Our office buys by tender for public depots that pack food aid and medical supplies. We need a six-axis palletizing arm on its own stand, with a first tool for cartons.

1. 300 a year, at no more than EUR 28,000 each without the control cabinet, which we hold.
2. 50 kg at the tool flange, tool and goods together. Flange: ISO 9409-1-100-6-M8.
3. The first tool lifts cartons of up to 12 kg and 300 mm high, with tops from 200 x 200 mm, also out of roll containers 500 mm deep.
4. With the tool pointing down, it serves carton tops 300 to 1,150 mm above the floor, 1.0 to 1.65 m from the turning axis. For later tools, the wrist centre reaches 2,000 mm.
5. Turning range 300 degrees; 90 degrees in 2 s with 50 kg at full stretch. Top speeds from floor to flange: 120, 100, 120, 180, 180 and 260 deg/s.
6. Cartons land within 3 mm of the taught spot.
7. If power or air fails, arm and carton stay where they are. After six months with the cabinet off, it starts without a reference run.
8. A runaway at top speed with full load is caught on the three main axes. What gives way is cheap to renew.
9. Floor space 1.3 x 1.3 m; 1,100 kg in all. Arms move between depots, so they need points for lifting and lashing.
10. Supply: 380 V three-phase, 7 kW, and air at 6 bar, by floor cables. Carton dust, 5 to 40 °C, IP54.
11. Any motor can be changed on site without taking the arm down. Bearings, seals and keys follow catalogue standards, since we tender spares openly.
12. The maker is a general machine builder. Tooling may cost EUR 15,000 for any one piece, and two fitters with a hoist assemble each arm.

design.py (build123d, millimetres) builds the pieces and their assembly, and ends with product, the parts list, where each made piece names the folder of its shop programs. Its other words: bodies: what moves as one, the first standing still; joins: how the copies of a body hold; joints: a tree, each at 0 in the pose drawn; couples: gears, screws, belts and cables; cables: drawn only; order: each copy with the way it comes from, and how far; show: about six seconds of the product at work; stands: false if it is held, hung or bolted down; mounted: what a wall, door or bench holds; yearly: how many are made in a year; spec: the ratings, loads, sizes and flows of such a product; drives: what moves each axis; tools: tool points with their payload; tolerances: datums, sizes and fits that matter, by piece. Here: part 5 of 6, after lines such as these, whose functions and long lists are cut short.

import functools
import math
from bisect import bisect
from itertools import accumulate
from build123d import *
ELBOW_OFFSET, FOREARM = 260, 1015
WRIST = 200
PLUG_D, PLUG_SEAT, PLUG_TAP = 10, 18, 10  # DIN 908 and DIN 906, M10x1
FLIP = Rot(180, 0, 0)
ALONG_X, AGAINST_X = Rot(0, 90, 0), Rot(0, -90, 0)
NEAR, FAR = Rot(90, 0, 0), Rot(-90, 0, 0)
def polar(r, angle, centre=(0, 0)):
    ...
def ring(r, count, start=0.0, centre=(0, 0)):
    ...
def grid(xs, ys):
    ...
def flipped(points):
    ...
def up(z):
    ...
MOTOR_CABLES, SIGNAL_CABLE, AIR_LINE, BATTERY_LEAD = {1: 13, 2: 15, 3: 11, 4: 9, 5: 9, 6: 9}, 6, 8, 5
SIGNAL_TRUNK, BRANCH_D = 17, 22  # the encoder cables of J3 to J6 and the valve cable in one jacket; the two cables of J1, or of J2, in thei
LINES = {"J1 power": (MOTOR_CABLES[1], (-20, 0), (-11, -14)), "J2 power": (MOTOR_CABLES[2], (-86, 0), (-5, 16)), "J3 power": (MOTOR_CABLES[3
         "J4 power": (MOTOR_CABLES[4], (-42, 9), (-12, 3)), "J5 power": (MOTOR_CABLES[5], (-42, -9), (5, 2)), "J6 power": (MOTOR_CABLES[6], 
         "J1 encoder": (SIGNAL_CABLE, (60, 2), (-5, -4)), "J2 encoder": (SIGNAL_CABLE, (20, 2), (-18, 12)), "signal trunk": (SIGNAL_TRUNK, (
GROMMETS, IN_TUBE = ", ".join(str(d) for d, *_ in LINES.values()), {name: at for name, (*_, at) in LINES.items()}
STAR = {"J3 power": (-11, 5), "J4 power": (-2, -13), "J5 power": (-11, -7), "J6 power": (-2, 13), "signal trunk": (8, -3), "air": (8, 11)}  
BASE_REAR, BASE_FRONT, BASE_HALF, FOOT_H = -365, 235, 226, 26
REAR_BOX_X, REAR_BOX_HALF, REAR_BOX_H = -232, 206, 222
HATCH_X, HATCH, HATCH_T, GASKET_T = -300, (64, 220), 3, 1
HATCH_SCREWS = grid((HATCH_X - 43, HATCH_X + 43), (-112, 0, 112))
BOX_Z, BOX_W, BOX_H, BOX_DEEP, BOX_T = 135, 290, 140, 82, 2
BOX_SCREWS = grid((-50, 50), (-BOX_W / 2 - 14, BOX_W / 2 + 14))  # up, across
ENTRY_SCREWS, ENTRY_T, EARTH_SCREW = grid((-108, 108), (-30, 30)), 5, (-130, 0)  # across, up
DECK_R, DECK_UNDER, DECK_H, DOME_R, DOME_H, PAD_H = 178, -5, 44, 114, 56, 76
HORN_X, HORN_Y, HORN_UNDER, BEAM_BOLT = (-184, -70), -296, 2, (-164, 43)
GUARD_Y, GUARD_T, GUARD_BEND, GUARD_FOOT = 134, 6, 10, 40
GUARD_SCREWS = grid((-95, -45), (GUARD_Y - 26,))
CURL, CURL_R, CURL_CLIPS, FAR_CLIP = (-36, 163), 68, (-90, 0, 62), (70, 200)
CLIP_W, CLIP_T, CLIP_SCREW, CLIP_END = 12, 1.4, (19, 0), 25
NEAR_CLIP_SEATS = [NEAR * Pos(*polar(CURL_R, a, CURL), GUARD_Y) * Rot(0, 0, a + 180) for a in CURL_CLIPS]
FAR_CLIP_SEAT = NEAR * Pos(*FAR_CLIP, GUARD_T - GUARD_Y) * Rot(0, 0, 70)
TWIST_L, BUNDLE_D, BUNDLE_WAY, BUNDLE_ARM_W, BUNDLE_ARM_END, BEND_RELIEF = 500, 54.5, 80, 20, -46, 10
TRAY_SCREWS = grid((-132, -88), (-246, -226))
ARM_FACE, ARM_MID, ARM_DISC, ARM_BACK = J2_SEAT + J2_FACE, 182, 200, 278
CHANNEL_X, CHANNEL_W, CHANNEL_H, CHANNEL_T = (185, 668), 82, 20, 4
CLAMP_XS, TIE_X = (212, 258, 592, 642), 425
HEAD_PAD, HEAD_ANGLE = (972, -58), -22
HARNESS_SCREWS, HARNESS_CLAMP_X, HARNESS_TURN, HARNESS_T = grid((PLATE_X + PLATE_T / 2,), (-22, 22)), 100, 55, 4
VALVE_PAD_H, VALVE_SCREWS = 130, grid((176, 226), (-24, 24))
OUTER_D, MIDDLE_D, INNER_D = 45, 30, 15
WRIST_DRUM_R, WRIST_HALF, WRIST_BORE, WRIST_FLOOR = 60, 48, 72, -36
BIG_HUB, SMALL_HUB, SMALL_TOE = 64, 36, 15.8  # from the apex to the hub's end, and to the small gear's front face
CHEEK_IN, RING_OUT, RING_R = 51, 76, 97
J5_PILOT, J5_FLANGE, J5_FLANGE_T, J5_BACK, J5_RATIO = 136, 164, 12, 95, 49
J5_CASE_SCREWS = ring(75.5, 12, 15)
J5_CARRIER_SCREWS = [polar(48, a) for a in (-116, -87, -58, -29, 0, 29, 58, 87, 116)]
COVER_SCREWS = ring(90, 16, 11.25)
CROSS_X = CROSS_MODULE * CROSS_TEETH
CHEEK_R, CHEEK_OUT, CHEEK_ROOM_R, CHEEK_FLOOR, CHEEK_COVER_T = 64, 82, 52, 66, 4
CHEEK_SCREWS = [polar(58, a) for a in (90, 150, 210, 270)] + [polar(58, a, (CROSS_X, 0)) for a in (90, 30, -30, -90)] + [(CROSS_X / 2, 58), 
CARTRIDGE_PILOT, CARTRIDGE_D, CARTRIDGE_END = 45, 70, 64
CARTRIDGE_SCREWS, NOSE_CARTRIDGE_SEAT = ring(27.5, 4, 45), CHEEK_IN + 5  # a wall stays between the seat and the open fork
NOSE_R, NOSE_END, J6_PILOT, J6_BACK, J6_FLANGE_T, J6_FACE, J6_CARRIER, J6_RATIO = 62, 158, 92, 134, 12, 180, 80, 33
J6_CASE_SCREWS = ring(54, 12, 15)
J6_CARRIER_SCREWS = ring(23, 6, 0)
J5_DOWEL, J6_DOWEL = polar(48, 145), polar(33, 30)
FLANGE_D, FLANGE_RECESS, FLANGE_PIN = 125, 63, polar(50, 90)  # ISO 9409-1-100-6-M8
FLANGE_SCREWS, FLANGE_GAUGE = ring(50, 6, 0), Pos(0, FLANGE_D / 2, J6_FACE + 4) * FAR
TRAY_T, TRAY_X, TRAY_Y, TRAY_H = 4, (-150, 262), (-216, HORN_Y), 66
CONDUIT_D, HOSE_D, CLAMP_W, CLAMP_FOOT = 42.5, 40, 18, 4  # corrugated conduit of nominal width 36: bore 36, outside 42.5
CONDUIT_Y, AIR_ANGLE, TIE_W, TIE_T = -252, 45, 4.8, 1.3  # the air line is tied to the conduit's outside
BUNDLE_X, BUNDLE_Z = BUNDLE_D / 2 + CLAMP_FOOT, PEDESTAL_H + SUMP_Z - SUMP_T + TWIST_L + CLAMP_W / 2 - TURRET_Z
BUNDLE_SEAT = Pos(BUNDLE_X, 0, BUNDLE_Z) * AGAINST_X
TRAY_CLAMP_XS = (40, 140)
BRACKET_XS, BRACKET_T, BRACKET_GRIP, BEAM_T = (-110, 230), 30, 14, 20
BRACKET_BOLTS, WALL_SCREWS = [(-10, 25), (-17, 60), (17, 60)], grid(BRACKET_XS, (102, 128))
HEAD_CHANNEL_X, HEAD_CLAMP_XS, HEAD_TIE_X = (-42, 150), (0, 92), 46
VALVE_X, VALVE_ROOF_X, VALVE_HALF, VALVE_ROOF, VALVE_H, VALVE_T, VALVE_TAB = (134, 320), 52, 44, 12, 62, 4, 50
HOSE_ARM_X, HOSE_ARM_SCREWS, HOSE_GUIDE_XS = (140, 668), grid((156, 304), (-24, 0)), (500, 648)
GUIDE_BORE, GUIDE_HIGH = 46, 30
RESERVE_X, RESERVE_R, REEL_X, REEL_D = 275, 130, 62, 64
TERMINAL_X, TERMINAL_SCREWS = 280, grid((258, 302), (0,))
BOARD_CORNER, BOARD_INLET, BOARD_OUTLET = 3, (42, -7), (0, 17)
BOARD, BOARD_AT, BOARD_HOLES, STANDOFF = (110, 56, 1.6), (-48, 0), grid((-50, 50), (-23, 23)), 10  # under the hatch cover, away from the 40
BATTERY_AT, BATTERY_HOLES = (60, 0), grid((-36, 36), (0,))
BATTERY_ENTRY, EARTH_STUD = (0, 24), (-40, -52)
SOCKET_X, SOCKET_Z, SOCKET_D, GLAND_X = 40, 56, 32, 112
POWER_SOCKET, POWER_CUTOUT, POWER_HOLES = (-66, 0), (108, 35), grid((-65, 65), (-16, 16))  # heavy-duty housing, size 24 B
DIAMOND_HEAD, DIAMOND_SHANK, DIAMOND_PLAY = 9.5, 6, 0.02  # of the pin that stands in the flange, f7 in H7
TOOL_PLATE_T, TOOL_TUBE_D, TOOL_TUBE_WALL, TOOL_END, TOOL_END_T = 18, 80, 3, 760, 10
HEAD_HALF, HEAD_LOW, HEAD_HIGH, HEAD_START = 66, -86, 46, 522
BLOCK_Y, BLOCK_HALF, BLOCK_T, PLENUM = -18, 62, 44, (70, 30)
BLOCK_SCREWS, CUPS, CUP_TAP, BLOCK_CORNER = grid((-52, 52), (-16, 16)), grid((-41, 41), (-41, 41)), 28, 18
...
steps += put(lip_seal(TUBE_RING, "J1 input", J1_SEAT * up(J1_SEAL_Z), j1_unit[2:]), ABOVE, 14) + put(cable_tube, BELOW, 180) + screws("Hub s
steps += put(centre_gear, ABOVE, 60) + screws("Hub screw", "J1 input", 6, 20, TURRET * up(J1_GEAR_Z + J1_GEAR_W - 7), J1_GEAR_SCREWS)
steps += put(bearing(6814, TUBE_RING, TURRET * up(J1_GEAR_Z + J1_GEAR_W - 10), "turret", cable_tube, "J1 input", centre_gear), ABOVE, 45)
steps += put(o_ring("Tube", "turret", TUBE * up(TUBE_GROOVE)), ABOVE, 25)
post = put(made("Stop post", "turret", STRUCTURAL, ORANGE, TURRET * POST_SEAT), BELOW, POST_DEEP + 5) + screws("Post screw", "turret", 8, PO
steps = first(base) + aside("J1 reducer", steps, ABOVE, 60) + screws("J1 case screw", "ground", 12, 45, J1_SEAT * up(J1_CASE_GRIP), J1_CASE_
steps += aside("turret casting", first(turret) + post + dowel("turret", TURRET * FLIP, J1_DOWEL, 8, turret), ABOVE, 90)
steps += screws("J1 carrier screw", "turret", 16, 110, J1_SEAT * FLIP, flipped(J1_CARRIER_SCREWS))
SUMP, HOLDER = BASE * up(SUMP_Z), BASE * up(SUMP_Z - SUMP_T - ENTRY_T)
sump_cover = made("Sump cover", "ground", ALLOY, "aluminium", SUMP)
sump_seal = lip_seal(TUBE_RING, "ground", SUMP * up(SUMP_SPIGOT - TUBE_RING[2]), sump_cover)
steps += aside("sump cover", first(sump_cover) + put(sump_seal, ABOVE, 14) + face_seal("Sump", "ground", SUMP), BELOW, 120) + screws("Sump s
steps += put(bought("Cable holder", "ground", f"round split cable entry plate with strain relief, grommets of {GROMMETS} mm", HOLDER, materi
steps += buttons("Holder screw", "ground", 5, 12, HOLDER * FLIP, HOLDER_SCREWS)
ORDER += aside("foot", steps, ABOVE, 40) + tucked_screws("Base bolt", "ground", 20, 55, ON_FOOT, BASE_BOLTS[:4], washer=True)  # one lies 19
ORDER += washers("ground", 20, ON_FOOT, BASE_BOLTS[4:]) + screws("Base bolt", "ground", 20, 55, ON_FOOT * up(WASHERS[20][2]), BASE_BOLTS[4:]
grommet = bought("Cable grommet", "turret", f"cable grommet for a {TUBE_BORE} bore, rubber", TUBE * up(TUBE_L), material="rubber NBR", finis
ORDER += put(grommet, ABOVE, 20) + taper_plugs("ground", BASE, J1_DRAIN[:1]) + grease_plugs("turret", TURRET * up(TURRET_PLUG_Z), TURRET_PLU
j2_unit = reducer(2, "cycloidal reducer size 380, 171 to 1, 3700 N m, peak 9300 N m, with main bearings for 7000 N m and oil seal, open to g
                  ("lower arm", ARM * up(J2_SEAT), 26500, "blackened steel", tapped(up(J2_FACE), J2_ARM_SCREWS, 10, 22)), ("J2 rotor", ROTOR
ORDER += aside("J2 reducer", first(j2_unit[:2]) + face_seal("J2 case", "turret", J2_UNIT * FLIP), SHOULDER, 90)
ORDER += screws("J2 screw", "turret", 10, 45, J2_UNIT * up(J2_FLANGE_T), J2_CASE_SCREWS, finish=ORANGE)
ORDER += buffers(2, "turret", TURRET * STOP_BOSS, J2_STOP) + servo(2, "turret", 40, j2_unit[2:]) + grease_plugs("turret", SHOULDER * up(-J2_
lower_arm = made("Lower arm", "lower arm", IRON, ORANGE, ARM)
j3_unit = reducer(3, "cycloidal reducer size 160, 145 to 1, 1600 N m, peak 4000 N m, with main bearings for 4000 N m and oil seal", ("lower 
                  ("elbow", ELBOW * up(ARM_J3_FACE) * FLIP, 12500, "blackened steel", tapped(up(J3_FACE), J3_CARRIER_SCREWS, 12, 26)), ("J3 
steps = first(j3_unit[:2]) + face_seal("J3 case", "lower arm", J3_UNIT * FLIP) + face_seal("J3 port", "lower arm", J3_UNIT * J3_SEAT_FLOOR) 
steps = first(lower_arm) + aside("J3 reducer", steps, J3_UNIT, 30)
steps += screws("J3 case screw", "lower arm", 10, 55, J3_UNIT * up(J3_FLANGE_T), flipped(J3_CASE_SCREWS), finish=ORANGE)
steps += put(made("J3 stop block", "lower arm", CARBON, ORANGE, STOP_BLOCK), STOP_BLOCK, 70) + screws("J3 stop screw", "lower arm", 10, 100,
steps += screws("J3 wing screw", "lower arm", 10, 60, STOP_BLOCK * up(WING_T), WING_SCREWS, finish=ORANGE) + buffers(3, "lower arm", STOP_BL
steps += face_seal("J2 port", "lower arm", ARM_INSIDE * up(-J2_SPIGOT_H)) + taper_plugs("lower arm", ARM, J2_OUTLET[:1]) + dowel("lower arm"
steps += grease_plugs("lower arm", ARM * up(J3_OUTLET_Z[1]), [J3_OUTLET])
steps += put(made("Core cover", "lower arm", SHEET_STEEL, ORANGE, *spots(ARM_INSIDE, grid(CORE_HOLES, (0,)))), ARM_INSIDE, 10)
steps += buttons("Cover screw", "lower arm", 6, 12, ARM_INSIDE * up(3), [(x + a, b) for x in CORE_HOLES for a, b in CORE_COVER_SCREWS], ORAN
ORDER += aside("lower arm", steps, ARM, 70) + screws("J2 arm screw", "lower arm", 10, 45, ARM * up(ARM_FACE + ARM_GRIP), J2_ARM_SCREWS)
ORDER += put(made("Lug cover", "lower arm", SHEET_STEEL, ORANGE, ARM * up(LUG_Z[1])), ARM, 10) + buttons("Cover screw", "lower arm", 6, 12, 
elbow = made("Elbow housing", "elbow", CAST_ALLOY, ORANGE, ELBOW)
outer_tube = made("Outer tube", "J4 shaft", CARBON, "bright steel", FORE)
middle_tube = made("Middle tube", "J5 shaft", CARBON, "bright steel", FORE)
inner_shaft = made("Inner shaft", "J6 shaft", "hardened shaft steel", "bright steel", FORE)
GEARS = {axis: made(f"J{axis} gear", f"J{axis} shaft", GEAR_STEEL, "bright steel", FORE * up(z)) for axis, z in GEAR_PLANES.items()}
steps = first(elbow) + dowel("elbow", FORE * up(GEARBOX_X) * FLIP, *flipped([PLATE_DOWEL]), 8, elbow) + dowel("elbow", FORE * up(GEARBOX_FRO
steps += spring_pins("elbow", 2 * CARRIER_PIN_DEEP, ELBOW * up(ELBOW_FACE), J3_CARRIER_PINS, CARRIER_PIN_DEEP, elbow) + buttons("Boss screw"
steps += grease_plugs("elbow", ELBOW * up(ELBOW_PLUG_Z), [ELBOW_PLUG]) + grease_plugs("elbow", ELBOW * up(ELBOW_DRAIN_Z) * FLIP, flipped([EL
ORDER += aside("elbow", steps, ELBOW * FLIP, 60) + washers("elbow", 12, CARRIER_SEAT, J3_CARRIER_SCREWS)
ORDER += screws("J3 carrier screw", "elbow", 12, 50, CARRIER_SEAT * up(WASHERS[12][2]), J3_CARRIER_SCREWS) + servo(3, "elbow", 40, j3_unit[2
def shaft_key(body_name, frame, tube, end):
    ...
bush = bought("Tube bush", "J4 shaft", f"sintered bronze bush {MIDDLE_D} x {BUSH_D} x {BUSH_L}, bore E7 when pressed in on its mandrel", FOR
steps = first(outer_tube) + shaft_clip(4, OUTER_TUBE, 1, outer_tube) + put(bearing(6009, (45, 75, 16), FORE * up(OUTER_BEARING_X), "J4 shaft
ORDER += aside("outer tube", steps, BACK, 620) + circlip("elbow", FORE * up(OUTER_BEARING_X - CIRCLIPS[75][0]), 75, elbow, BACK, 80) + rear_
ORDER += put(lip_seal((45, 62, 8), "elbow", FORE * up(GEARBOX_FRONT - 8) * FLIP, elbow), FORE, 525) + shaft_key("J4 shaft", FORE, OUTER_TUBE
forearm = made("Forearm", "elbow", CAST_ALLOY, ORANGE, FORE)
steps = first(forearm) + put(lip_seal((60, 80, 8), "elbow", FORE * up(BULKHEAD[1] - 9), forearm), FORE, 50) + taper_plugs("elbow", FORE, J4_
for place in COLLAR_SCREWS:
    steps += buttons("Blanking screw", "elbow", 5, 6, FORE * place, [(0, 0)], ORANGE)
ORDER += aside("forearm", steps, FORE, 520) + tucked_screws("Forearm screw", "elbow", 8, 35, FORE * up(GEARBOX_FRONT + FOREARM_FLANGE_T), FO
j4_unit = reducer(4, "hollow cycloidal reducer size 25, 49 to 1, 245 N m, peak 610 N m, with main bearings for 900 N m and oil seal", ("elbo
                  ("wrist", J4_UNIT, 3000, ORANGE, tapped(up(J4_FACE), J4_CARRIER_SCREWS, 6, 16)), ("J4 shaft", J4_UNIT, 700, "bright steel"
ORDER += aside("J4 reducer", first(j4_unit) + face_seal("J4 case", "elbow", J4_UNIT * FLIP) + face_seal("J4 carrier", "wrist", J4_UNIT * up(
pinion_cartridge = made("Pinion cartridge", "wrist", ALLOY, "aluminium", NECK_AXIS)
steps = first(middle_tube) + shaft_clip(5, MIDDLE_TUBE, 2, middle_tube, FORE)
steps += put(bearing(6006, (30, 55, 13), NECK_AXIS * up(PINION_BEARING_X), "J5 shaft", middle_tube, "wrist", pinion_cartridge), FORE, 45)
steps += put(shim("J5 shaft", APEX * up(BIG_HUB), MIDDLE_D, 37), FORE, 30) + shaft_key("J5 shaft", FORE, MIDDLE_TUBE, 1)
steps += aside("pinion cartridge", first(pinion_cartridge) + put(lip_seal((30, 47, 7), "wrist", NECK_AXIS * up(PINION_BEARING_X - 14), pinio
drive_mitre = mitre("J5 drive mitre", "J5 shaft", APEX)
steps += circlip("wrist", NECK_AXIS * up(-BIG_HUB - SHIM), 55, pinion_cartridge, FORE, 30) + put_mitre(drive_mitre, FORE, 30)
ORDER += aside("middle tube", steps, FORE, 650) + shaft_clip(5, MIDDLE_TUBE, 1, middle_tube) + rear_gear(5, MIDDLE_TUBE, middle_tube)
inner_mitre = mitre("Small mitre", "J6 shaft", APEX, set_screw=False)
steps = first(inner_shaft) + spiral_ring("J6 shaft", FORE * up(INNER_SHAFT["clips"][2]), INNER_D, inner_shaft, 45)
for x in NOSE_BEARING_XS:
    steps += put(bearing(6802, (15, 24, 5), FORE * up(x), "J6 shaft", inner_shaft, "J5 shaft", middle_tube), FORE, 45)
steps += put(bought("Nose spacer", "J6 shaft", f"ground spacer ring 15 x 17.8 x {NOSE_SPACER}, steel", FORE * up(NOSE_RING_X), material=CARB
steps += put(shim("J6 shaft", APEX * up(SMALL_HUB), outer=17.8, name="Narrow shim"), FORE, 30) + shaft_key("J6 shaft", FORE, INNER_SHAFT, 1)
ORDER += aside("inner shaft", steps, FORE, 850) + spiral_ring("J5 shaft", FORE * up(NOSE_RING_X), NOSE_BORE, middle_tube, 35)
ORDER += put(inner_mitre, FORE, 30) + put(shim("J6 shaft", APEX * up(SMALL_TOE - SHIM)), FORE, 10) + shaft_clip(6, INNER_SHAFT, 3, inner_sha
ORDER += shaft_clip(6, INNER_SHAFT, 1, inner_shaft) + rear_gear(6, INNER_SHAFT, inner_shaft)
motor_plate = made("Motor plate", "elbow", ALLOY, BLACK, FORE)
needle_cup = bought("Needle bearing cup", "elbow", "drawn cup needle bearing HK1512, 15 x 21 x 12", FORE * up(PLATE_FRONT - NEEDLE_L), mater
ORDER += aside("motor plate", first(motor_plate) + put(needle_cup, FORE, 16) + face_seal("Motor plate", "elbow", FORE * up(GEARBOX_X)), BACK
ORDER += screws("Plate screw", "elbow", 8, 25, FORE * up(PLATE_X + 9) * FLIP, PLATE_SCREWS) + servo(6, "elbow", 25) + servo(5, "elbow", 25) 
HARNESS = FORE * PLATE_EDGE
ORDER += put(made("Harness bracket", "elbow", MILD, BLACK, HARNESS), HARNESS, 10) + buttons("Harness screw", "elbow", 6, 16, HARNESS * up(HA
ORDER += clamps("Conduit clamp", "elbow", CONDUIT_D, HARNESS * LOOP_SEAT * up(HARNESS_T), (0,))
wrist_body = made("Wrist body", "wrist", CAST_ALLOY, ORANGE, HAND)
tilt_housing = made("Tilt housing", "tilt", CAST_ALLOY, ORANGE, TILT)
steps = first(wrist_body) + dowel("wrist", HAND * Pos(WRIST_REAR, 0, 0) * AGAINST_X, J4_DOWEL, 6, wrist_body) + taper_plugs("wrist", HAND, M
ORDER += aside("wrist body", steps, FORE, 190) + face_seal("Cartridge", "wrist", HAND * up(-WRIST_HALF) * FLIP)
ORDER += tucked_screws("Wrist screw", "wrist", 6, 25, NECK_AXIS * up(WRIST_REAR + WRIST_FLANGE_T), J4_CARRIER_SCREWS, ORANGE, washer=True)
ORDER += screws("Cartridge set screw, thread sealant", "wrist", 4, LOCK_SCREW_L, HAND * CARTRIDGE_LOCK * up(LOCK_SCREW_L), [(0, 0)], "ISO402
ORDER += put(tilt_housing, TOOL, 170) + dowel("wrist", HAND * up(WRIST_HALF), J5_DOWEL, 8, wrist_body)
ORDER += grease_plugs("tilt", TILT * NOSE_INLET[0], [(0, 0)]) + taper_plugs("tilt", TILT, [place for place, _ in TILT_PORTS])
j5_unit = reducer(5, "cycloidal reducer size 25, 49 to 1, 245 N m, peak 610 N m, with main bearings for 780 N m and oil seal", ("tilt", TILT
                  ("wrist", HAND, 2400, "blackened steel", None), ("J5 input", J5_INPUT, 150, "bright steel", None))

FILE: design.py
driven_mitre = mitre("J5 driven mitre", "J5 input", J5_INPUT)
steps = first(j5_unit) + put(shim("J5 input", J5_INPUT * up(WRIST_HALF), 20, 28), HAND * FLIP, 25) + key("J5 input", J5_INPUT, 20, 6, 14, J5_KEY_Z) + put_mitre(driven_mitre, HAND * FLIP, 25)
steps += face_seal("J5 case", "tilt", TILT * up(RING_OUT) * FLIP) + face_seal("J5 carrier", "wrist", HAND * up(WRIST_HALF) * FLIP)
ORDER += aside("J5 reducer", steps, HAND, 60) + screws("J5 carrier screw", "wrist", 8, 50, HAND * up(J5_CARRIER_SEAT), J5_CARRIER_SCREWS) + screws("J5 case screw", "tilt", 6, 25, TILT * up(RING_OUT + J5_FLANGE_T), J5_CASE_SCREWS)

ORDER += face_seal("Wrist cover", "tilt", TILT * up(RING_OUT)) + put(made("Wrist cover", "tilt", ALLOY, ORANGE, TILT), TILT, 25) + screws("Wrist cover screw", "tilt", 5, 30, TILT * up(RING_OUT + COVER_GRIP), COVER_SCREWS, finish=ORANGE)
ORDER += grease_plugs("tilt", TILT * up(COVER_TOP), [COVER_PLUG]) + buttons("Blanking screw", "tilt", 5, 6, TILT * up(COVER_TOP), COVER_BLANKS, ORANGE)
CROSS_MITRES, CROSS_GEARS, gear_steps = [], [], []
for name, holder, turning, seat, frame, heads, length in (("Cross cartridge", "wrist", "cross shaft", HAND * FLIP, CROSS, CROSS_HEADS, 20),
                                                          ("Nose cartridge", "tilt", "second shaft", TILT * Pos(CROSS_X, 0) * FLIP, SECOND, NOSE_HEADS, 16)):
    cartridge, cross_shaft = made(name, holder, CARBON, "bright steel", seat), made("Cross shaft", turning, TEMPERED, "bright steel", frame)
    CROSS_MITRES += mitre("Small mitre", turning, frame)
    CROSS_GEARS += made("Cross gear", turning, GEAR_STEEL, "bright steel", frame)
    gear_steps += put(CROSS_GEARS[-1:], seat, 25) + circlip(turning, frame * up(*CROSS_SHAFT["clips"]), INNER_D, cross_shaft, seat, 10)
    spacer = bought("Bearing spacer", turning, "ground spacer ring 15 x 20 x 9, steel", frame * up(CROSS_BEARING_ZS[0] + 9), material=CARBON, finish="bright steel", grams=10)
    inside, outside = [bearing(6002, (15, 32, 9), seat * up(z), turning, cross_shaft, holder, cartridge) for z in CROSS_BEARING_ZS]
    steps = first(cartridge) + put(inside, seat * FLIP, 12) + put(spacer, seat, 20) + put(outside, seat, 12)
    steps += put(cross_shaft, seat, 55) + put(shim(turning, frame * up(SMALL_HUB)), seat * FLIP, 25) + put(shim(turning, frame * up(CARTRIDGE_END - SHIM)), seat, 20)
    steps += shaft_key(turning, frame, CROSS_SHAFT, 0) + shaft_key(turning, frame, CROSS_SHAFT, 1) + put_mitre(CROSS_MITRES[-1:], seat * FLIP, 25)
    ORDER += aside(turning, steps, seat, 75) + screws(f"{name} screw", holder, 5, length, seat * up(heads), CARTRIDGE_SCREWS)
ORDER += put(lip_seal((70, 90, 10), "tilt", TILT * FLIP * up(CHEEK_FLOOR - 11), tilt_housing), TILT * FLIP, 30) + gear_steps  # the seal goes over its cartridge back first
CHEEK = TILT * up(-CHEEK_OUT) * FLIP
ORDER += put(made("Cheek cover", "tilt", "aluminium 5052-H32", ORANGE, CHEEK), CHEEK, 10) + screws("Cheek screw", "tilt", 4, 12, CHEEK * up(CHEEK_COVER_T), CHEEK_SCREWS, finish=ORANGE)  # on face sealant, which isn't drawn
j6_unit = reducer(6, "cycloidal reducer size 12, 33 to 1, 122 N m, peak 300 N m, with main bearings for 740 N m and oil seal", ("tilt", TOOL, 1000, ORANGE, None),
                  ("flange", TOOL, 1400, "blackened steel", tapped(up(J6_FACE), J6_CARRIER_SCREWS, 8, 18)), ("J6 input", J6_INPUT, 70, "bright steel", None))
last_mitre = mitre("Small mitre", "J6 input", J6_INPUT)
steps = first(j6_unit) + put(shim("J6 input", J6_INPUT * up(SMALL_HUB)), TOOL * FLIP, 25) + key("J6 input", J6_INPUT, INNER_D, 5, 12, J6_KEY_Z)
steps += put_mitre(last_mitre, TOOL * FLIP, 25) + face_seal("J6 case", "tilt", TOOL * up(NOSE_END) * FLIP)
tool_flange = made("Tool flange", "flange", TEMPERED, "blackened steel", TOOL)
ORDER += aside("J6 reducer", steps, TOOL, 60) + screws("J6 case screw", "tilt", 5, 16, TOOL * up(NOSE_END + J6_CASE_GRIP), J6_CASE_SCREWS)
ORDER += aside("tool flange", first(tool_flange) + dowel("flange", TOOL * up(J6_FACE) * FLIP, *flipped([J6_DOWEL]), 6, tool_flange), TOOL, 15)
ORDER += screws("Flange screw", "flange", 8, 20, TOOL * up(J6_FACE + FLANGE_GRIP), J6_CARRIER_SCREWS)

# ---------------------------------------------------------------- trays, guards, connector box and valve bracket
HATCH_COVER = BASE * up(REAR_BOX_H + GASKET_T)
UNDER_HATCH = HATCH_COVER * ON_HATCH * up(-STANDOFF) * FLIP
BOARD_PLACE, BATTERY_PLACE = spots(UNDER_HATCH, [BOARD_AT, BATTERY_AT])
hatch_cover = made("Hatch cover", "ground", SHEET_STEEL, ORANGE, HATCH_COVER)
standoffs = bought("Standoff", "ground", f"STANDOFF M3x{STANDOFF}", *spots(HATCH_COVER * ON_HATCH * FLIP, HATCH_STANDOFFS))
join(standoffs, hatch_cover, "press")
steps = first(hatch_cover) + put(standoffs, ABOVE, 14)
steps += put(made("Battery board", "ground", "FR4", "green", BOARD_PLACE), BELOW, 20) + buttons("Board screw", "ground", 3, 6, BOARD_PLACE * up(BOARD[2]), BOARD_HOLES)
steps += put(bought("Battery pack", "ground", "lithium thionyl chloride battery pack 3.6 V 2.6 Ah, with holder and lead", BATTERY_PLACE, material="ABS", finish="black plastic", grams=45), BELOW, 20)
steps += buttons("Board screw", "ground", 3, 6, BATTERY_PLACE * up(2), BATTERY_HOLES)
ORDER += gasket("Hatch gasket", BASE * up(REAR_BOX_H), base) + aside("battery lid", steps, ABOVE, 40) + buttons("Hatch screw", "ground", 6, 12, HATCH_COVER * up(HATCH_T), HATCH_SCREWS)

BOX = BASE * Pos(BASE_REAR, 0, BOX_Z) * AGAINST_X * Rot(0, 0, -90)
IN_BOX, ON_BOX = BOX * up(BOX_DEEP - BOX_T) * FLIP, BOX * Pos(GLAND_X, BOX_H / 2, SOCKET_Z) * FAR
POWER_PLACE, SIGNAL_PLACE = BOX * Pos(*POWER_SOCKET, BOX_DEEP), BOX * Pos(SOCKET_X, -BOX_H / 2, SOCKET_Z) * NEAR
connector_box = made("Connector box", "ground", SHEET_STEEL, PALE, BOX)
clinch_nuts = bought("Clinch nut", "ground", "CLINCH M4", *spots(IN_BOX, flipped(POWER_SCREWS + LID_SCREWS)))
join(clinch_nuts, connector_box, "press")
POWER_RATING = "size 24 B, IP65, modular and finger-proof: 9 contacts of 690 V 40 A, 24 of 500 V 16 A, and earth"
power_socket = bought("Power socket", "ground", f"heavy-duty bulkhead connector {POWER_RATING}", POWER_PLACE, material="aluminium A380", finish=BLACK, grams=420)
power_hood = bought("Power hood", "ground", f"heavy-duty cable plug {POWER_RATING}", POWER_PLACE, material="aluminium A380", finish=BLACK, grams=480)
socket = bought("Panel socket", "ground", "circular bayonet socket size 28, keyed, 37 signal contacts of 60 V 5 A, panel", SIGNAL_PLACE, material="zinc", finish="nickel", grams=110, threads=male(SOCKET_D, 1.5, 0, -16))
plug = bought("Floor cable plug", "ground", "circular bayonet plug size 28, keyed, 37 signal contacts of 60 V 5 A", SIGNAL_PLACE, material="zinc", finish="black plastic", grams=110)
nut = bought("Socket nut", "ground", "panel nut M32x1.5", SIGNAL_PLACE * up(-BOX_T) * FLIP, material="brass C360", finish="nickel", grams=14, threads=tapped(up(5), [(0, 0)], SOCKET_D, 5, 1.5))
join(power_hood, power_socket, "press")  # held by its levers
join(plug, socket, "press")  # held by its bayonet ring
steps = first(connector_box) + put(clinch_nuts, IN_BOX, 5) + put(power_socket, BOX, 20) + buttons("Box screw", "ground", 4, 10, POWER_PLACE * up(4), POWER_HOLES)
steps += put(socket, SIGNAL_PLACE, 20) + put(nut, SIGNAL_PLACE * FLIP, 16)
steps += put(bought("Air inlet", "ground", "bulkhead push-in fitting 8 mm, M16x1.5", ON_BOX, material="brass C360", finish="nickel", grams=45, threads=male(16, 1.5, 0, -12)), ON_BOX, 15)
steps += put(bought("Air inlet nut", "ground", "panel nut M16x1.5", ON_BOX * up(-BOX_T) * FLIP, material="brass C360", finish="nickel", grams=6, threads=tapped(up(5), [(0, 0)], 16, 5, 1.5)), ON_BOX * FLIP, 12)
# The earth rings lie on metal that is masked from the paint.
EARTH_PLACES = [BOX * Pos(*EARTH_STUD, BOX_DEEP - BOX_T - z) * FLIP * Rot(0, 0, turn) for z, turn in ((0, 0), (1, 180))] + [BOX * Pos(*EARTH_SCREW) * Rot(0, 0, -90)]
earth_stud = bought("Earth stud", "ground", "STUD M6x10", BOX * Pos(*EARTH_STUD, BOX_DEEP) * FLIP)
earth_rings = bought("Ring terminal", "ground", "crimp ring terminal M6, uninsulated, 4-6 mm2", *EARTH_PLACES, material="copper", finish="tin", grams=2)
join(earth_stud, connector_box, "press")
steps += put(earth_stud, BOX, 14) + put(earth_rings[:1], IN_BOX, 14) + put(earth_rings[1:2], IN_BOX, 14) + put(bought("Earth nut", "ground", "ISO4032 M6", EARTH_PLACES[1] * up(1)), IN_BOX, 14)
ORDER += put(bought("Cable entry plate", "ground", f"split cable entry plate with strain relief, grommets of {GROMMETS}, {BATTERY_LEAD} mm", BOX, material="PA6-GF30", finish="black plastic", grams=150), BOX, 10)
ORDER += buttons("Hatch screw", "ground", 6, 12, BOX * up(ENTRY_T), ENTRY_SCREWS) + put(earth_rings[2:], BOX, 10) + buttons("Earth screw", "ground", 6, 10, BOX * up(1), [EARTH_SCREW])
ORDER += aside("connector box", steps, BOX, 30) + buttons("Hatch screw", "ground", 6, 12, BOX * up(BOX_T), [(b, a) for a, b in BOX_SCREWS])
ORDER += gasket("Lid gasket", BOX * up(BOX_DEEP), connector_box) + put(made("Box lid", "ground", SHEET_STEEL, PALE, BOX * up(BOX_DEEP + GASKET_T)), BOX, 10)
ORDER += buttons("Box screw", "ground", 4, 10, BOX * up(BOX_DEEP + GASKET_T + BOX_T), LID_SCREWS) + put(power_hood, BOX, 18) + put(plug, SIGNAL_PLACE, 16)

ORDER += put(made("Far guard", "turret", STRUCTURAL, ORANGE, TURRET), ABOVE, 30) + buttons("Guard screw", "turret", 8, 20, TURRET * up(PAD_H + GUARD_T), GUARD_SCREWS) + cable_clips([FAR_CLIP_SEAT])
IN_BUNDLE = TURRET * up(BUNDLE_Z) * Plane.YZ.location.inverse()
ORDER += clamps("Bundle clamp", "turret", BUNDLE_D, TURRET * BUNDLE_SEAT, (0,), length=10, grams=25)
bundle_star = bought("Bundle star", "turret", f"rubber cable star for conduit clamp {BUNDLE_D}, slit, holes of {GROMMETS} mm", IN_BUNDLE, material="rubber NBR", finish="black rubber", grams=30)
join(bundle_star, ["Bundle clamp-1"], "press")
ORDER += put(bundle_star, ABOVE, 20)
ORDER += put(made("Near guard", "turret", STRUCTURAL, BLACK, TURRET), (-1, 0, 0), 150) + buttons("Guard screw", "turret", 8, 20, TURRET * up(PAD_H + GUARD_T), flipped(GUARD_SCREWS)) + cable_clips(NEAR_CLIP_SEATS)
TRAY_WALL = TURRET * Pos(0, TRAY_Y[1], 0) * NEAR
steps = first(made("Conduit tray", "turret", STRUCTURAL, BLACK, TURRET)) + put(made("Tray beam", "turret", STRUCTURAL, BLACK, TRAY_WALL), TRAY_WALL, 10)
steps += buttons("Tray screw", "turret", 8, 16, TRAY_WALL * up(-TRAY_T) * FLIP, flipped(WALL_SCREWS)) + clamps("Conduit clamp", "turret", CONDUIT_D, TURRET * up(PAD_H + TRAY_T), TRAY_CLAMP_XS, CONDUIT_Y)
ORDER += aside("conduit tray", steps, (0, -1, 0), 90) + put(made("Transport bracket", "turret", MILD, OLIVE, *spots(TRAY_WALL * up(BEAM_T), grid(BRACKET_XS, (0,)))), TRAY_WALL, 10)
for name, length, points in (("Horn bolt", 60, REAR_BOLTS), ("Bracket bolt", 35, FRONT_BOLTS)):
    ORDER += screws(name, "turret", 16, length, TRAY_WALL * up(BEAM_T + BRACKET_GRIP), points, finish=OLIVE)
ORDER += screws("Beam bolt", "turret", 16, 45, TRAY_WALL * up(BEAM_T), [BEAM_BOLT], finish="zinc steel")
ORDER += buttons("Tray screw", "turret", 8, 16, TURRET * up(PAD_H + TRAY_T), TRAY_SCREWS[2:])
steps = first(made("Mouth bracket", "turret", STRUCTURAL, BLACK, TURRET)) + clamps("Conduit clamp", "turret", CONDUIT_D, TURRET * MOUTH_SEAT, (0,))
ORDER += aside("conduit mouth", steps, ABOVE, 10)
ORDER += [{"put": buttons("Guard screw", "turret", 8, 20, TURRET * up(PAD_H + 2 * TRAY_T), TRAY_SCREWS[:2])[0]["put"], "path": [[0, 0, 160], [0, -160, 0]]}]
CHANNEL, HEAD_CHANNEL = ARM * up(ARM_BACK), ARM * Pos(*HEAD_PAD, ARM_BACK) * Rot(0, 0, HEAD_ANGLE)
for name, place, holes, xs in (("Arm channel", CHANNEL, CHANNEL_SCREWS, CLAMP_XS), ("Head channel", HEAD_CHANNEL, [(-24, 0), (24, 0)], HEAD_CLAMP_XS)):
    ORDER += put(made(name, "lower arm", STRUCTURAL, BLACK, place), place, 10) + buttons("Hatch screw", "lower arm", 6, 12, place * up(CHANNEL_T), holes) + clamps("Conduit clamp", "lower arm", CONDUIT_D, place * up(CHANNEL_T), xs)
IN_CLAMP, IN_HOSE_CLAMP = CLAMP_FOOT + CONDUIT_D / 2, CLAMP_FOOT + HOSE_D / 2
IN_TRAY, IN_CHANNEL, IN_HEAD = TURRET * Pos(0, CONDUIT_Y, PAD_H + TRAY_T + IN_CLAMP) * NEAR, CHANNEL * up(CHANNEL_T + IN_CLAMP), HEAD_CHANNEL * up(CHANNEL_T + IN_CLAMP)
IN_MOUTH = TURRET * MOUTH_SEAT * up(IN_CLAMP) * NEAR
# The conduit's stations in their order: body, frame with x along the conduit, and what holds it there
HOLDS = [("turret", IN_MOUTH, "clamp"), ("turret", aimed(TURRET * NEAR, -150, 156, 257, -15, 9), "tie"), ("turret", aimed(TURRET * NEAR, -24, 112, 254, -11, -3), "tie"),
         *[("turret", IN_TRAY * Pos(x, 0), "clamp") for x in TRAY_CLAMP_XS], ("lower arm", aimed(ARM, -80, 71, 262, -73, 10), None), ("lower arm", aimed(ARM, 29, -20, 288, -7, 9), "tie"),
         *[("lower arm", IN_CHANNEL * Pos(x, 0), "tie" if x == TIE_X else "clamp") for x in sorted((*CLAMP_XS, TIE_X))],
         ("lower arm", IN_CHANNEL * Pos(760, 9), None), ("lower arm", aimed(IN_CHANNEL, 874, -16, 0, -25, 0), "tie"),
         ("lower arm", IN_HEAD * Pos(HEAD_CLAMP_XS[0], 0), "clamp"), ("lower arm", IN_HEAD * Pos(HEAD_TIE_X, 0), "tie")]
LOOP_START, LOOP_END = IN_HEAD * Pos(HEAD_CLAMP_XS[1], 0), HARNESS * LOOP_SEAT * up(HARNESS_T + IN_CLAMP) * HALF_TURN

for body_name, place in (("lower arm", LOOP_START), ("elbow", LOOP_END)):
    star = bought("Cable star", body_name, f"rubber cable star for conduit clamp {CONDUIT_D}, slit, holes of {', '.join(str(LINES[name][0]) for name in STAR)} mm", place, material="rubber NBR", finish="black rubber", grams=18)
    join(star, [name for name in BODIES[body_name] if name.startswith("Conduit clamp")][-1:], "press")
    ORDER += put(star, place * ALONG_X, 20)
for body_name, place in [(body_name, frame * Rot(AIR_ANGLE + 90, 0, 0) * ALONG_X) for body_name, frame, hold in HOLDS if hold == "tie"]:
    ORDER += [{"put": bought("Conduit tie", body_name, f"nylon strap tie, {TIE_W} wide, 250 long, 220 N, drawn round conduit and air line", place, material="PA6", finish="black plastic", grams=1.4), "in_place": "tied"}]

VALVE = ELBOW * Pos(0, ELBOW_OFFSET + VALVE_PAD_H) * FAR
HOSE_ARM = VALVE * up(VALVE_H - VALVE_T - HOSE_ARM_T)
terminal = bought("Valve terminal", "elbow", "valve terminal, three 5/2 solenoid valves 24 V 1 W, 7 bar", VALVE * Pos(TERMINAL_X, 0, VALVE_T), material=ALLOY, finish="grey plastic", grams=450,
                  threads=tapped(FLIP, shifted(TERMINAL_SCREWS, (-TERMINAL_X, 0)), 5, 12))
steps = first(made("Valve bracket", "elbow", STRUCTURAL, PALE, VALVE)) + put(terminal, FORE, 80) + buttons("Terminal screw", "elbow", 5, 12, VALVE * FLIP, TERMINAL_SCREWS)
ORDER += aside("valve bracket", steps, VALVE, 20) + buttons("Hatch screw", "elbow", 6, 12, VALVE * up(VALVE_T), VALVE_SCREWS)
ORDER += put(made("Hose arm", "elbow", ALLOY, BLACK, HOSE_ARM), FORE, 190) + buttons("Hatch screw", "elbow", 6, 12, VALVE * up(VALVE_H), HOSE_ARM_SCREWS)
ON_ARM, RESERVE_Z = HOSE_ARM * up(HOSE_ARM_T), (GUIDE_HIGH + IN_HOSE_CLAMP) / 2
guides = bought("Hose guide", "elbow", f"sliding holder for conduit {HOSE_D}, bore {GUIDE_BORE}, PA6", *spots(ON_ARM, grid(HOSE_GUIDE_XS, (0,))), material="PA6", finish="black plastic", grams=24)
ORDER += put(guides, ON_ARM, 20) + screws("Clamp screw 12", "elbow", 4, 12, ON_ARM * up(CLAMP_FOOT), clamp_holes(HOSE_GUIDE_XS, GUIDE_BORE), finish="zinc steel")
ORDER += clamps("Hose clamp", "elbow", HOSE_D, ON_ARM, HOSE_ANCHOR[:1], HOSE_ANCHOR[1], length=12)
reel = bought("Spring reel", "elbow", "spring retractor reel, 40 N, 0.6 m of cord", ON_ARM * Pos(*REEL_AT), material="PA6-GF30", finish="grey plastic", grams=220, threads=tapped(FLIP, REEL_SCREWS, 6, 10))
ORDER += put(reel, ON_ARM, 20) + buttons("Harness screw", "elbow", 6, 16, HOSE_ARM * Pos(*REEL_AT) * FLIP, REEL_SCREWS)
HOSE_RING = ON_ARM * Pos(RESERVE_X - RESERVE_R, RESERVE_R, RESERVE_Z) * FAR
ORDER += put(bought("Hose ring", "elbow", f"sliding ring for conduit {HOSE_D}, with eye, PA6", HOSE_RING, material="PA6", finish="black plastic", grams=14), HOSE_RING, 30)

# ---------------------------------------------------------------- tool
DECK, BLOCK = TOOL * Pos(0, HEAD_HIGH - DECK_T, 0) * FAR * HALF_TURN, TOOL * Pos(0, BLOCK_Y, TOOL_END + TOOL_END_T)
tool_plate, tool_tube, tool_end = made("Tool plate", "flange", MILD, ORANGE, TOOL), made("Tool tube", "flange", MILD, ORANGE, TOOL), made("Tool end", "flange", MILD, ORANGE, TOOL * up(TOOL_END))
tool_tray, tool_deck = made("Tool tray", "flange", MILD, ORANGE, TOOL * Pos(0, HEAD_LOW, TOOL_END) * FAR * HALF_TURN), made("Tool deck", "flange", MILD, ORANGE, DECK)
tool_sides = made("Tool side", "flange", MILD, ORANGE, TILT * up(HEAD_HALF - DECK_T), TILT * up(-HEAD_HALF))
join(tool_tube, tool_plate + tool_end, "weld")  # fillet welds
join(tool_tray + tool_deck, tool_end + tool_sides, "weld")
tool_dowel = bought("Diamond pin", "flange", "diamond locating pin 8 x 20, head 8 f7 and 9.5 long, shank 6 m6, hardened and ground", TOOL * Pos(*FLANGE_PIN, WRIST - DIAMOND_HEAD), material="bearing steel 100Cr6", finish="bright steel")
join(tool_dowel, tool_plate, "press")
steps = first(tool_end) + put(tool_tube, TOOL * FLIP, 10) + put(tool_plate, TOOL * FLIP, 10) + put(tool_tray, DECK * FLIP, 70) + put(tool_sides, DECK, 80) + put(tool_deck, DECK, 30) + put(tool_dowel, TOOL * FLIP, 15)
ORDER += aside("tool beam", steps, TOOL, 20) + tucked_screws("Flange screw", "flange", 8, 20, TOOL * up(WRIST + TOOL_GRIP), FLANGE_SCREWS)
TOOL_VALVE = DECK * Pos(0, TOOL_VALVE_X, DECK_T) * Rot(0, 0, -90)
ejector = bought("Vacuum ejector", "flange", "multi-stage vacuum ejector with non-return valve, blow-off port, silencer and 24 V vacuum switch, 6 bar, push-in ports 8 mm", DECK * Pos(EJECTOR_Y, 0), material="PA6-GF30", finish="black plastic", grams=350,
                 threads=tapped(up(0), EJECTOR_TAPS, 5, 14) + tapped(EJECTOR_SIDE, EJECTOR_CAP_SCREWS, 4, 8))
tool_valve = bought("Tool valve", "flange", "pneumatic solenoid valve 2 x 3/2, G1/8, 24 V DC, one open at rest (vacuum) and one closed at rest (blow-off), with three push-in elbows and a silencer",
                    TOOL_VALVE, material=ALLOY, finish="black plastic", grams=160)
ORDER += put(ejector, TILT, 30) + buttons("Ejector screw", "flange", 5, 16, DECK * up(DECK_T), EJECTOR_SCREWS) + put(tool_valve, DECK, 10) + screws("Valve screw", "flange", 3, 22, TOOL_VALVE * up(18), TOOL_VALVE_HOLES)
ORDER += put(made("Valve hood", "flange", SHEET_STEEL, BLACK, DECK * up(DECK_T)), DECK, 30) + buttons("Hood screw", "flange", 4, 6, DECK * up(DECK_T + 2), HOOD_SCREWS)
ORDER += buttons("Hood screw", "flange", 4, 6, DECK * Pos(EJECTOR_Y, 0) * EJECTOR_SIDE, EJECTOR_CAP_SCREWS)
ORDER += clamps("Hose clamp", "flange", HOSE_D, TILT * up(HEAD_HALF), SIDE_CLAMP[:1], SIDE_CLAMP[1])
ORDER += aside("vacuum block", first(made("Vacuum block", "flange", ALLOY, "aluminium", BLOCK)) + face_seal("Vacuum block", "flange", BLOCK * FLIP), TOOL, 10) + screws("Block screw", "flange", 8, 45, BLOCK * up(BLOCK_GRIP), BLOCK_SCREWS)
ORDER += taper_plugs("flange", BLOCK, [place for place, _ in CUP_WAYS])
PORT = BLOCK * VACUUM_WAY[0]
for place in spots(BLOCK * up(BLOCK_T) * FLIP, CUPS):
    what = "vacuum suction cup 80 mm, flat, nitrile, G1/4 male, 170 N"
    cup = bought("Vacuum cup fitting", "flange", what, place, material="brass", finish="nickel", grams=25, threads=male(CUP_THREAD, CUP_PITCH, 0, VACUUM_CUP_LT))
    ORDER += put(cup + bought("Vacuum cup", "flange", what, place, material="nitrile rubber", finish="black rubber", grams=28, flexible=True), TOOL, 14)
ORDER += put(bought("Vacuum fitting", "flange", "push-in fitting 8 mm, M10x1", PORT, material="brass C360", finish="nickel", grams=15, threads=male(PLUG_D, 1, 0, -8)), PORT, 12)

# ================================================================ cables and hoses
# Supply rails, all from the control cabinet, which is not drawn; its stop button opens the drives' contactors and drops the brakes.
#   Motors: one 400 V servo driver each; J1 11.6 A and J2 14.7 A (29.5 A peak) and J3 7.4 A (19 A) on 40 A contacts, J4 to J6 3 A (9 A) on 16 A contacts; power floor cable, power socket,
#     and a robot cable each, with 90 C cores, for a twist of 360 degrees a metre: 4 x 2.5 mm2 for J1, 4 x 4 for J2, 4 x 1.5 for J3, 4 x 0.75 for the wrist.
#     Enclosed in a group of six at 40 C they bear 13.5, 18, 10 and 6.5 A.
#   Brakes: 24 V, 1 A each, from the drivers' brake outputs, on two further cores of the same motor cables.
#   Encoders: 5 V, 0.15 A each, from the drivers' feedback inputs; signal floor cable, signal socket, and a cable of 6 each, those of J3 to J6 in the signal trunk; all for the same twist.
#   Encoder back-up: 3.6 V, 0.2 mA, from the battery pack over the battery board, to the signal socket.
#   Valve terminal, tool valve and vacuum switch: 24 V, 0.5 A, from the cabinet's fused outputs and its inputs; signal trunk, valve terminal, tool hose.
#   Earth: from the power socket to the box's stud and on to the base; each motor has its own core. The mains fuses are in the cabinet.
#   Air, 6 bar in 8 mm hose: inlet, J1 tube, along the conduit, the valve terminal's unswitched gallery, tool hose, tool valve, ejector. Vacuum: ejector, its non-return valve, block, cups.
#     Without 24 V the ejector runs on; without air the non-return valve keeps the vacuum while the switch stops the robot. Only both coils together let a carton go.
SILVER, RUBBER, AIR, PALE_AIR, EARTH = "#b8bcc0 plastic", "black rubber", "#2a3f8f plastic", "#808070 plastic", "#9ac020 plastic"
WORLD = Location()


def via(body_name, frame, *stations):
    """Stations (x, y, z) in the frame; three more numbers give the heading there."""
    return [(body_name, Vector(point(frame, *s[:3])), Vector(heading(frame, *s[3:])) if s[3:] else None) for s in stations]


def cable(d, finish, stations):
    through = []
    for k, (body_name, at, way) in enumerate(stations):
        before, after = at - stations[max(k - 1, 0)][1], stations[min(k + 1, len(stations) - 1)][1] - at
        way = way or (before * after.length**2 + after * before.length**2 if before.length and after.length else before + after)
        through.append([body_name, [round(v, 1) for v in at], [round(v, 3) for v in way.normalized()]])
    return {"d": d, "finish": finish, "through": through}


def into_plug(axis, k):
    return via("turret" if axis < 3 else "elbow", PLUGS[axis][k], (PLUG_REACH, 0, PLUG_AXIS, -1, 0, 0))


HOSE_START = via("elbow", ON_ARM, (HOSE_ANCHOR[0] + 14, HOSE_ANCHOR[1], IN_HOSE_CLAMP, -1, 0, 0))
HOSE_END = via("flange", TILT, (SIDE_X[1], SIDE_CLAMP[1], HEAD_HALF + IN_HOSE_CLAMP, 1, 0, 0))


# Each line's way: where it starts in the connector box, its stations in the base, and those on the turret
STARTS = {**{name: via("ground", BOX, (*at, BOX_DEEP - 12, 0, 0, -1)) for name, (_, at, _) in LINES.items() if "power" in name},
          **{name: via("ground", SIGNAL_PLACE, (12 * side, 0, -16, 0, 0, -1)) + via("ground", BOX, (SOCKET_X + 16 * side, -14, 39)) for name, side in (("J1 encoder", 1), ("J2 encoder", -1), ("signal trunk", 0))},
          "air": via("ground", ON_BOX, (0, 0, -12, 0, 0, -1)) + via("ground", BOX, (102, 31, 44))}
WAYS = {"J1 power": ([(-259, 15, 118), (-152, 13, 60), (-34, -20, 47)], [(-11, -54, 444), (-6, -108, 428), (-2, -125, 349), (-49, -109, 227), (-143, -111, 174), (-153, -125, 145)]),
        "J2 power": ([(-274, 78, 102), (-155, 64, 51), (-64, 52, 25)], [(6, 53, 426), (18, 110, 406), (18, 122, 381), (14, 116, 315)]),
        "J3 power": ([(-240, 25, 101), (-171, 21, 42), (-29, 28, 26)], [(8, 3, 429), (2, -86, 424), (-24, -105, 344), (-8, -102, 186), (-72, -109, 150), (-220, -110, 142), (-257, -141, 151)]),
        "J4 power": ([(-271, 38, 109), (-139, 22, 65), (-25, 0, 62)], [(-23, -19, 413), (-12, -71, 408), (-6, -88, 387), (-17, -78, 263), (-59, -96, 205), (-207, -115, 163), (-237, -132, 164)]),
        "J5 power": ([(-270, 37, 97), (-144, 25, 56), (-23, 5, 52)], [(-3, -11, 435), (4, -101, 427), (3, -106, 406), (-80, -103, 160), (-115, -100, 159), (-186, -100, 157), (-225, -116, 155)]),
        "J6 power": ([(-266, 53, 107), (-88, 33, 70), (6, 7, 64)], [(9, -16, 456), (-15, -54, 456), (-17, -87, 326), (-21, -91, 304), (-90, -120, 213), (-170, -114, 186), (-265, -159, 168)]),
        "J1 encoder": ([(-265, -50, 109), (-135, -35, 80), (-14, -6, 71)], [(-23, -29, 429), (-12, -94, 385), (-15, -92, 360), (-55, -119, 230), (-135, -121, 153), (-140, -128, 115)]),
        "J2 encoder": ([(-270, -15, 115), (-141, -6, 84), (-29, 9, 69)], [(-9, 38, 412), (12, 86, 393), (18, 98, 368), (27, 107, 278)]),
        "signal trunk": ([(-272, -26, 101), (-166, -9, 53), (-61, -6, 21)], [(-3, -47, 425), (-16, -103, 415), (-17, -121, 364), (-16, -119, 353), (-8, -97, 305), (-156, -108, 204), (-183, -100, 202), (-229, -104, 203), (-268, -154, 186)]),
        "air": ([(-271, -71, 128), (-121, -47, 80), (13, -15, 64)], [(14, -34, 412), (-3, -80, 383), (-5, -83, 346), (-26, -84, 284), (-98, -108, 233), (-225, -128, 209), (-249, -142, 203)])}
# Stations on the elbow, behind the J3 loop
ON_ELBOW = {"J3 power": [(-27, 268, 126), (-48, 279, 102), (-84, 222, 46), (-61, 118, -62)], "J3 encoder": [(99, 231, 149), (-61, 211, 104), (-78, 204, 19), (-75, 83, -87)],
            "J4 power": [(68, 241, 138), (48, 247, 136)], "J4 encoder": [(82, 236, 158), (45, 261, 140)], "J5 power": [(76, 240, 148)], "J5 encoder": [(75, 234, 140)],
            "J6 power": [(24, 236, 148), (-11, 257, 126), (-73, 267, 37), (-79, 268, -37)], "J6 encoder": [(76, 216, 122), (-40, 222, 114), (-59, 244, 85), (-48, 136, -60)],
            "air": [(65, 236, 177), (41, 280, 182), (48, 319, 161), (87, 387, 76), (136, 400, 27)], "valve": [(77, 230, 180), (68, 281, 192), (56, 363, 127), (101, 392, 43), (158, 402, 3)]}
IN_TRUNK = dict(zip(("J3 encoder", "J4 encoder", "J5 encoder", "J6 encoder", "valve"), ring(5.2, 5, centre=STAR["signal trunk"])))
# The J3 loop is 780 long, enough for the whole range. It has no conduit and stands free between two cable stars; its stations are given on the two links
LOOP = [(body_name, ELBOW * Pos(*at) * Rot(*turn)) for body_name, at, turn in (("lower arm", (-121, 190, 337), (61, 34, 85)), ("lower arm", (-2, 215, 482), (75, 65, 59)),
                                                                              ("elbow", (109, 323, 452), (103, 36, -83)), ("elbow", (123, 325, 206), (76, 5, -79)))]
IN_CLIP, IN_BRANCH = BRANCH_D / 2 + CLIP_T, {"power": 3.5, "encoder": -7.5}
ON_GUARD = TURRET * NEAR * up(GUARD_Y + IN_CLIP)
BRANCH = [ON_GUARD * Pos(-100, CURL[1] - CURL_R), *[aimed(ON_GUARD, *polar(CURL_R, a, CURL), 0, a + 90, 0) for a in sorted((-45, *CURL_CLIPS))], aimed(ON_GUARD, -130, 272, 0, 165, 0)]


def along(body_name, frame, at=(0, 0), xs=(0,)):
    """Stations along the frame's x, at the place (y, z)."""
    return via(body_name, frame, *[(x, *at, 1, 0, 0) for x in xs])


def through_entry(at):
    return via("ground", BOX, (*at, 1, 0, 0, -1))


def from_box(name):
    """Through the entry plate and the base, from the cable holder straight up the axis to the bundle clamp, and in an arch down onto the turret."""
    # Between holder and clamp the lines are greased, untied and laid with up to 4 of slack, which isn't drawn
    (_, in_entry, in_tube), (in_base, on_turret) = LINES[name], WAYS[name]
    route = STARTS[name] + through_entry(in_entry) + via("ground", BASE, *in_base) + via("ground", HOLDER, (*in_tube, 0, 0, 0, 1))
    return route + along("turret", IN_BUNDLE, in_tube, (-CLAMP_W / 2, CLAMP_W / 2)) + via("turret", TURRET, *on_turret)


def into_conduit(name):
    return from_box(name) + along("turret", IN_MOUTH, STAR[name], (-12,))


def beside_conduit():
    over_clamp, touching = [polar(r + AIR_LINE / 2, AIR_ANGLE) for r in (IN_CLAMP, CONDUIT_D / 2)]
    return along("turret", IN_MOUTH, over_clamp, (-12,)) + [s for body_name, frame, hold in HOLDS for s in along(body_name, frame, over_clamp if hold == "clamp" else touching)]


def round_j3(name):
    at, faces = STAR[name], (-CLAMP_W / 2, CLAMP_W / 2)
    return along("lower arm", LOOP_START, at, faces) + [s for body_name, frame in LOOP for s in along(body_name, frame, at)] + along("elbow", LOOP_END, at, faces)


def conduit_end(at=(0, 0)):
    return along("lower arm", IN_HEAD, at, (HEAD_TIE_X + 6,))


def on_elbow(name):
    return (along("elbow", LOOP_END, IN_TRUNK[name], (CLAMP_W / 2,)) if name in IN_TRUNK else []) + via("elbow", ELBOW, *ON_ELBOW[name])


def into_terminal(z):
    return along("elbow", ELBOW, (ELBOW_OFFSET + VALVE_PAD_H + 14, z), (TERMINAL_X - 34,))


def earth_lead(k, way):
    return via("ground", EARTH_PLACES[k], (18.5, 0, 2.8, way, 0, 0))


def on_floor(d, x, *stations):
    return via("ground", WORLD, *stations, (x, 480, d / 2, 0, 1, 0), (x, 900, d / 2, 0, 1, 0))


def into_ejector(k):
    return via("flange", DECK, (*EJECTOR_PORTS[k], DECK_T, 0, 0, -1), (*EJECTOR_PORTS[k], -8, 0, 0, -1))


CABLES = [
    # floor cables, power and signal, and air from the shop
    cable(26, RUBBER, via("ground", POWER_PLACE, (0, 0, HOOD_END, 0, 0, 1)) + on_floor(26, -790, (-637, 68, 362), (-663, 102, 190), (-736, 232, 53))),
    cable(16, RUBBER, via("ground", SIGNAL_PLACE, (0, 0, SIGNAL_PLUG_END, 0, 0, 1)) + on_floor(16, -762, (-449, -24, 232), (-560, 30, 160), (-700, 170, 46))),
    cable(AIR_LINE, AIR, via("ground", ON_BOX, (0, 0, 44, 0, 0, 1)) + on_floor(AIR_LINE, -745, (-457, -110, 583, -1, 0, 0), (-505, -107, 533), (-472, -100, 330), (-559, -10, 169), (-690, 210, 34))),
    # J1: round the near guard's rear edge, through the wrapped branch, to the motor
    cable(BRANCH_D, SILVER, [s for frame in BRANCH for s in along("turret", frame)]),
    *[cable(LINES[f"J1 {kind}"][0], RUBBER, from_box(f"J1 {kind}") + along("turret", BRANCH[0], (y, 0))) for kind, y in IN_BRANCH.items()],
    cable(MOTOR_CABLES[1], RUBBER, along("turret", BRANCH[-1], (IN_BRANCH["power"], 0)) + via("turret", TURRET, (-194, -109, 259)) + into_plug(1, 0)),
    cable(SIGNAL_CABLE, RUBBER, along("turret", BRANCH[-1], (IN_BRANCH["encoder"], 0)) + via("turret", TURRET, (-185, -99, 273)) + into_plug(1, 1)),
    # J2: through the clip on the far guard, to the motor
    *[cable(LINES[f"J2 {kind}"][0], RUBBER, from_box(f"J2 {kind}") + via("turret", TURRET * FAR_CLIP_SEAT, (-IN_BRANCH[kind], 0, IN_CLIP, 0, -1, 0)) + via("turret", TURRET, *way) + into_plug(2, k))
      for k, (kind, way) in enumerate((("power", [(109, 130, 180), (141, 179, 198)]), ("encoder", [(118, 132, 193), (148, 166, 191)])))],
    # J3 to J6: four motor cables and the signal trunk lie loose in the silver conduit and fill 50 % of its bore; turret, J2 loop, lower arm
    *[cable(LINES[name][0], RUBBER, into_conduit(name)) for name in STAR if name != "air"],
    cable(CONDUIT_D, SILVER, along("turret", IN_MOUTH, xs=(-12,)) + [s for body_name, frame, _ in HOLDS for s in along(body_name, frame)] + conduit_end()),
    # from the conduit's end round J3, to the motors of the elbow and the valve terminal
    *[cable(LINES[name][0], RUBBER, conduit_end(STAR[name]) + round_j3(name) + on_elbow(name) + into_plug(axis, 0)) for axis in range(3, 7) for name in [f"J{axis} power"]],
    cable(SIGNAL_TRUNK, RUBBER, conduit_end(STAR["signal trunk"]) + round_j3("signal trunk")),
    *[cable(SIGNAL_CABLE, RUBBER, on_elbow(f"J{axis} encoder") + into_plug(axis, 1)) for axis in range(3, 7)],
    cable(SIGNAL_CABLE, RUBBER, on_elbow("valve") + into_terminal(-26)),
    # air, in one length from the inlet to the valve terminal
    cable(AIR_LINE, PALE_AIR, from_box("air") + beside_conduit() + round_j3("air") + on_elbow("air") + into_terminal(-14)),
    # protective earth
    cable(3.5, EARTH, via("ground", POWER_PLACE, (44, -10, -12, 0, 0, -1)) + via("ground", BOX, (-8, -16, 52), (8, -39, 64)) + earth_lead(0, -1)),
    cable(3.5, EARTH, earth_lead(1, 1) + via("ground", BOX, (-100, -56, 56), (-128, -48, 16)) + earth_lead(2, -1)),
    # battery to its board; board to the signal socket, with a loop that lets the cover be laid beside the hatch
    *[cable(1.6, finish, via("ground", BATTERY_PLACE, (-29, y, 10, -1, 0, 0)) + via("ground", BOARD_PLACE, (56, y - 5, 20), (BOARD_INLET[0], BOARD_INLET[1] + y, 2, 0, 0, -1)))
      for finish, y in (("red plastic", -1.25), ("black plastic", 1.25))],
    cable(BATTERY_LEAD, RUBBER, via("ground", SIGNAL_PLACE, (-4, 11, -16, 0, 0, -1)) + via("ground", BOX, (19, -10, 45)) + through_entry(BATTERY_ENTRY)
          + via("ground", BASE, (-324, 29, 162), (-325, 130, 166), (-296, 163, 167), (-262, 130, 164), (-278, -1, 165)) + via("ground", BOARD_PLACE, (*BOARD_OUTLET, 2, 0, 0, -1))),
    # air and signals from the valve terminal into the tool hose
    cable(AIR_LINE, RUBBER, via("elbow", VALVE, (TERMINAL_X + 34, 0, 14, 1, 0, 0), (373, -23, 14), (352, -76, -11), (277, -78, 1), (248, -61, 62), (299, -9, 125), (524, 163, 114), (562, 215, 93)) + HOSE_START),
    cable(SIGNAL_CABLE, RUBBER, via("elbow", VALVE, (TERMINAL_X + 34, 20, 14, 1, 0, 0), (470, 80, 38), (550, 205, 58)) + HOSE_START),
    # the black hose to the tool, with its air line and signal cable inside: fixed end, reserve loop, guides, wrist; and the reel's cord
    cable(HOSE_D, RUBBER, HOSE_START + via("elbow", ON_ARM, (RESERVE_X, 2 * RESERVE_R, IN_HOSE_CLAMP, -1, 0, 0),
                                           *[(*polar(RESERVE_R, a, (RESERVE_X, RESERVE_R)), RESERVE_Z, *polar(1, a + 90), 0) for a in (135, 180, 225)],
                                           *[(x, 0, GUIDE_HIGH, 1, 0, 0) for x in (RESERVE_X, *HOSE_GUIDE_XS)]) + via("elbow", ELBOW, (779, 436, 30))
          + via("flange", TILT, (-34, 97, 122), (57, 43, 144), (180, 1, 138), (325, -9, 110), (488, 2, 92), (*SIDE_CLAMP, HEAD_HALF + IN_HOSE_CLAMP, 1, 0, 0)) + HOSE_END),
    cable(2, RUBBER, via("elbow", ON_ARM, (REEL_X + REEL_D / 2, RESERVE_R, RESERVE_Z, 1, 0, 0)) + via("elbow", HOSE_RING, (-GUIDE_BORE / 2 - 13, 0, 0, 1, 0, 0))),
    # air to the tool valve and on to the ejector's drive and blow-off ports, vacuum to the block, leads of the valve and the vacuum switch
    cable(AIR_LINE, AIR, HOSE_END + via("flange", TILT, (647, 41, 90), (612, 80, 88, -1, 0, -0.1), (554, 76, 75), (518, 66, 28), (554, 56, -21)) + via("flange", TOOL_VALVE, (16, -25, 9, -1, 0, 0))),
    cable(AIR_LINE, AIR, via("flange", TOOL_VALVE, (-36, 25, 26, -1, 0, 1)) + via("flange", DECK, (38, 699, 37)) + into_ejector(0)),
    cable(AIR_LINE, AIR, via("flange", TOOL_VALVE, (-15, 25, 26, -1, 0, 1)) + via("flange", DECK, (34, 690, 56)) + into_ejector(1)),
    cable(AIR_LINE, RUBBER, via("flange", PORT, (0, 0, 16, 0, 0, 1)) + via("flange", DECK, (30, 759, 51)) + into_ejector(2)),
    cable(5, RUBBER, HOSE_END + via("flange", TILT, (642, 33, 88), (610, 66, 84, -1, 0, -0.1), (548, 62, 77), (530, 57, 47)) + via("flange", TOOL_VALVE, (68, 27.5, 9, -1, 0, 0))),
    cable(5, RUBBER, HOSE_END + via("flange", TILT, (660, 8, 92), (690, 12, HEAD_HALF, 0, 0, -1))),
]


def copies(name, piece):
    return [place * piece for place in PLACES[name]]


if __name__ == "__main__":
    assembly = Compound(children=[
        PLACES["Floor plate"][0] * make_floor_plate(),  # Floor plate-1
        PLACES["Top plate"][0] * make_top_plate(),  # Top plate-1
        *copies("Leg web", make_leg_web()),  # Leg web
        *copies("Leg flange", make_leg_flange()),  # Leg flange
        *copies("Gusset", make_gusset()),  # Gusset
        *copies("Anchor stud", sleeve(20, 0, 0, 78, 1.5)),  # Anchor stud
        *copies("Base dowel", make_dowel(16, 40)),  # Base dowel
        *copies("Anchor washer", sleeve(37, 21, 0, 3)),  # Anchor washer
        *copies("Anchor nut", make_nut(20, 30, 18)),  # Anchor nut
        PLACES["Base"][0] * make_base(),  # Base-1
        PLACES["Turret"][0] * make_turret(),  # Turret-1
        PLACES["J1 reducer case"][0] * make_j1_reducer_case(),  # J1 reducer case-1
        PLACES["J1 reducer carrier"][0] * make_j1_reducer_carrier(),  # J1 reducer carrier-1
        PLACES["J1 reducer input"][0] * make_j1_reducer_input(),  # J1 reducer input-1
        PLACES["Cable tube"][0] * make_cable_tube(),  # Cable tube-1
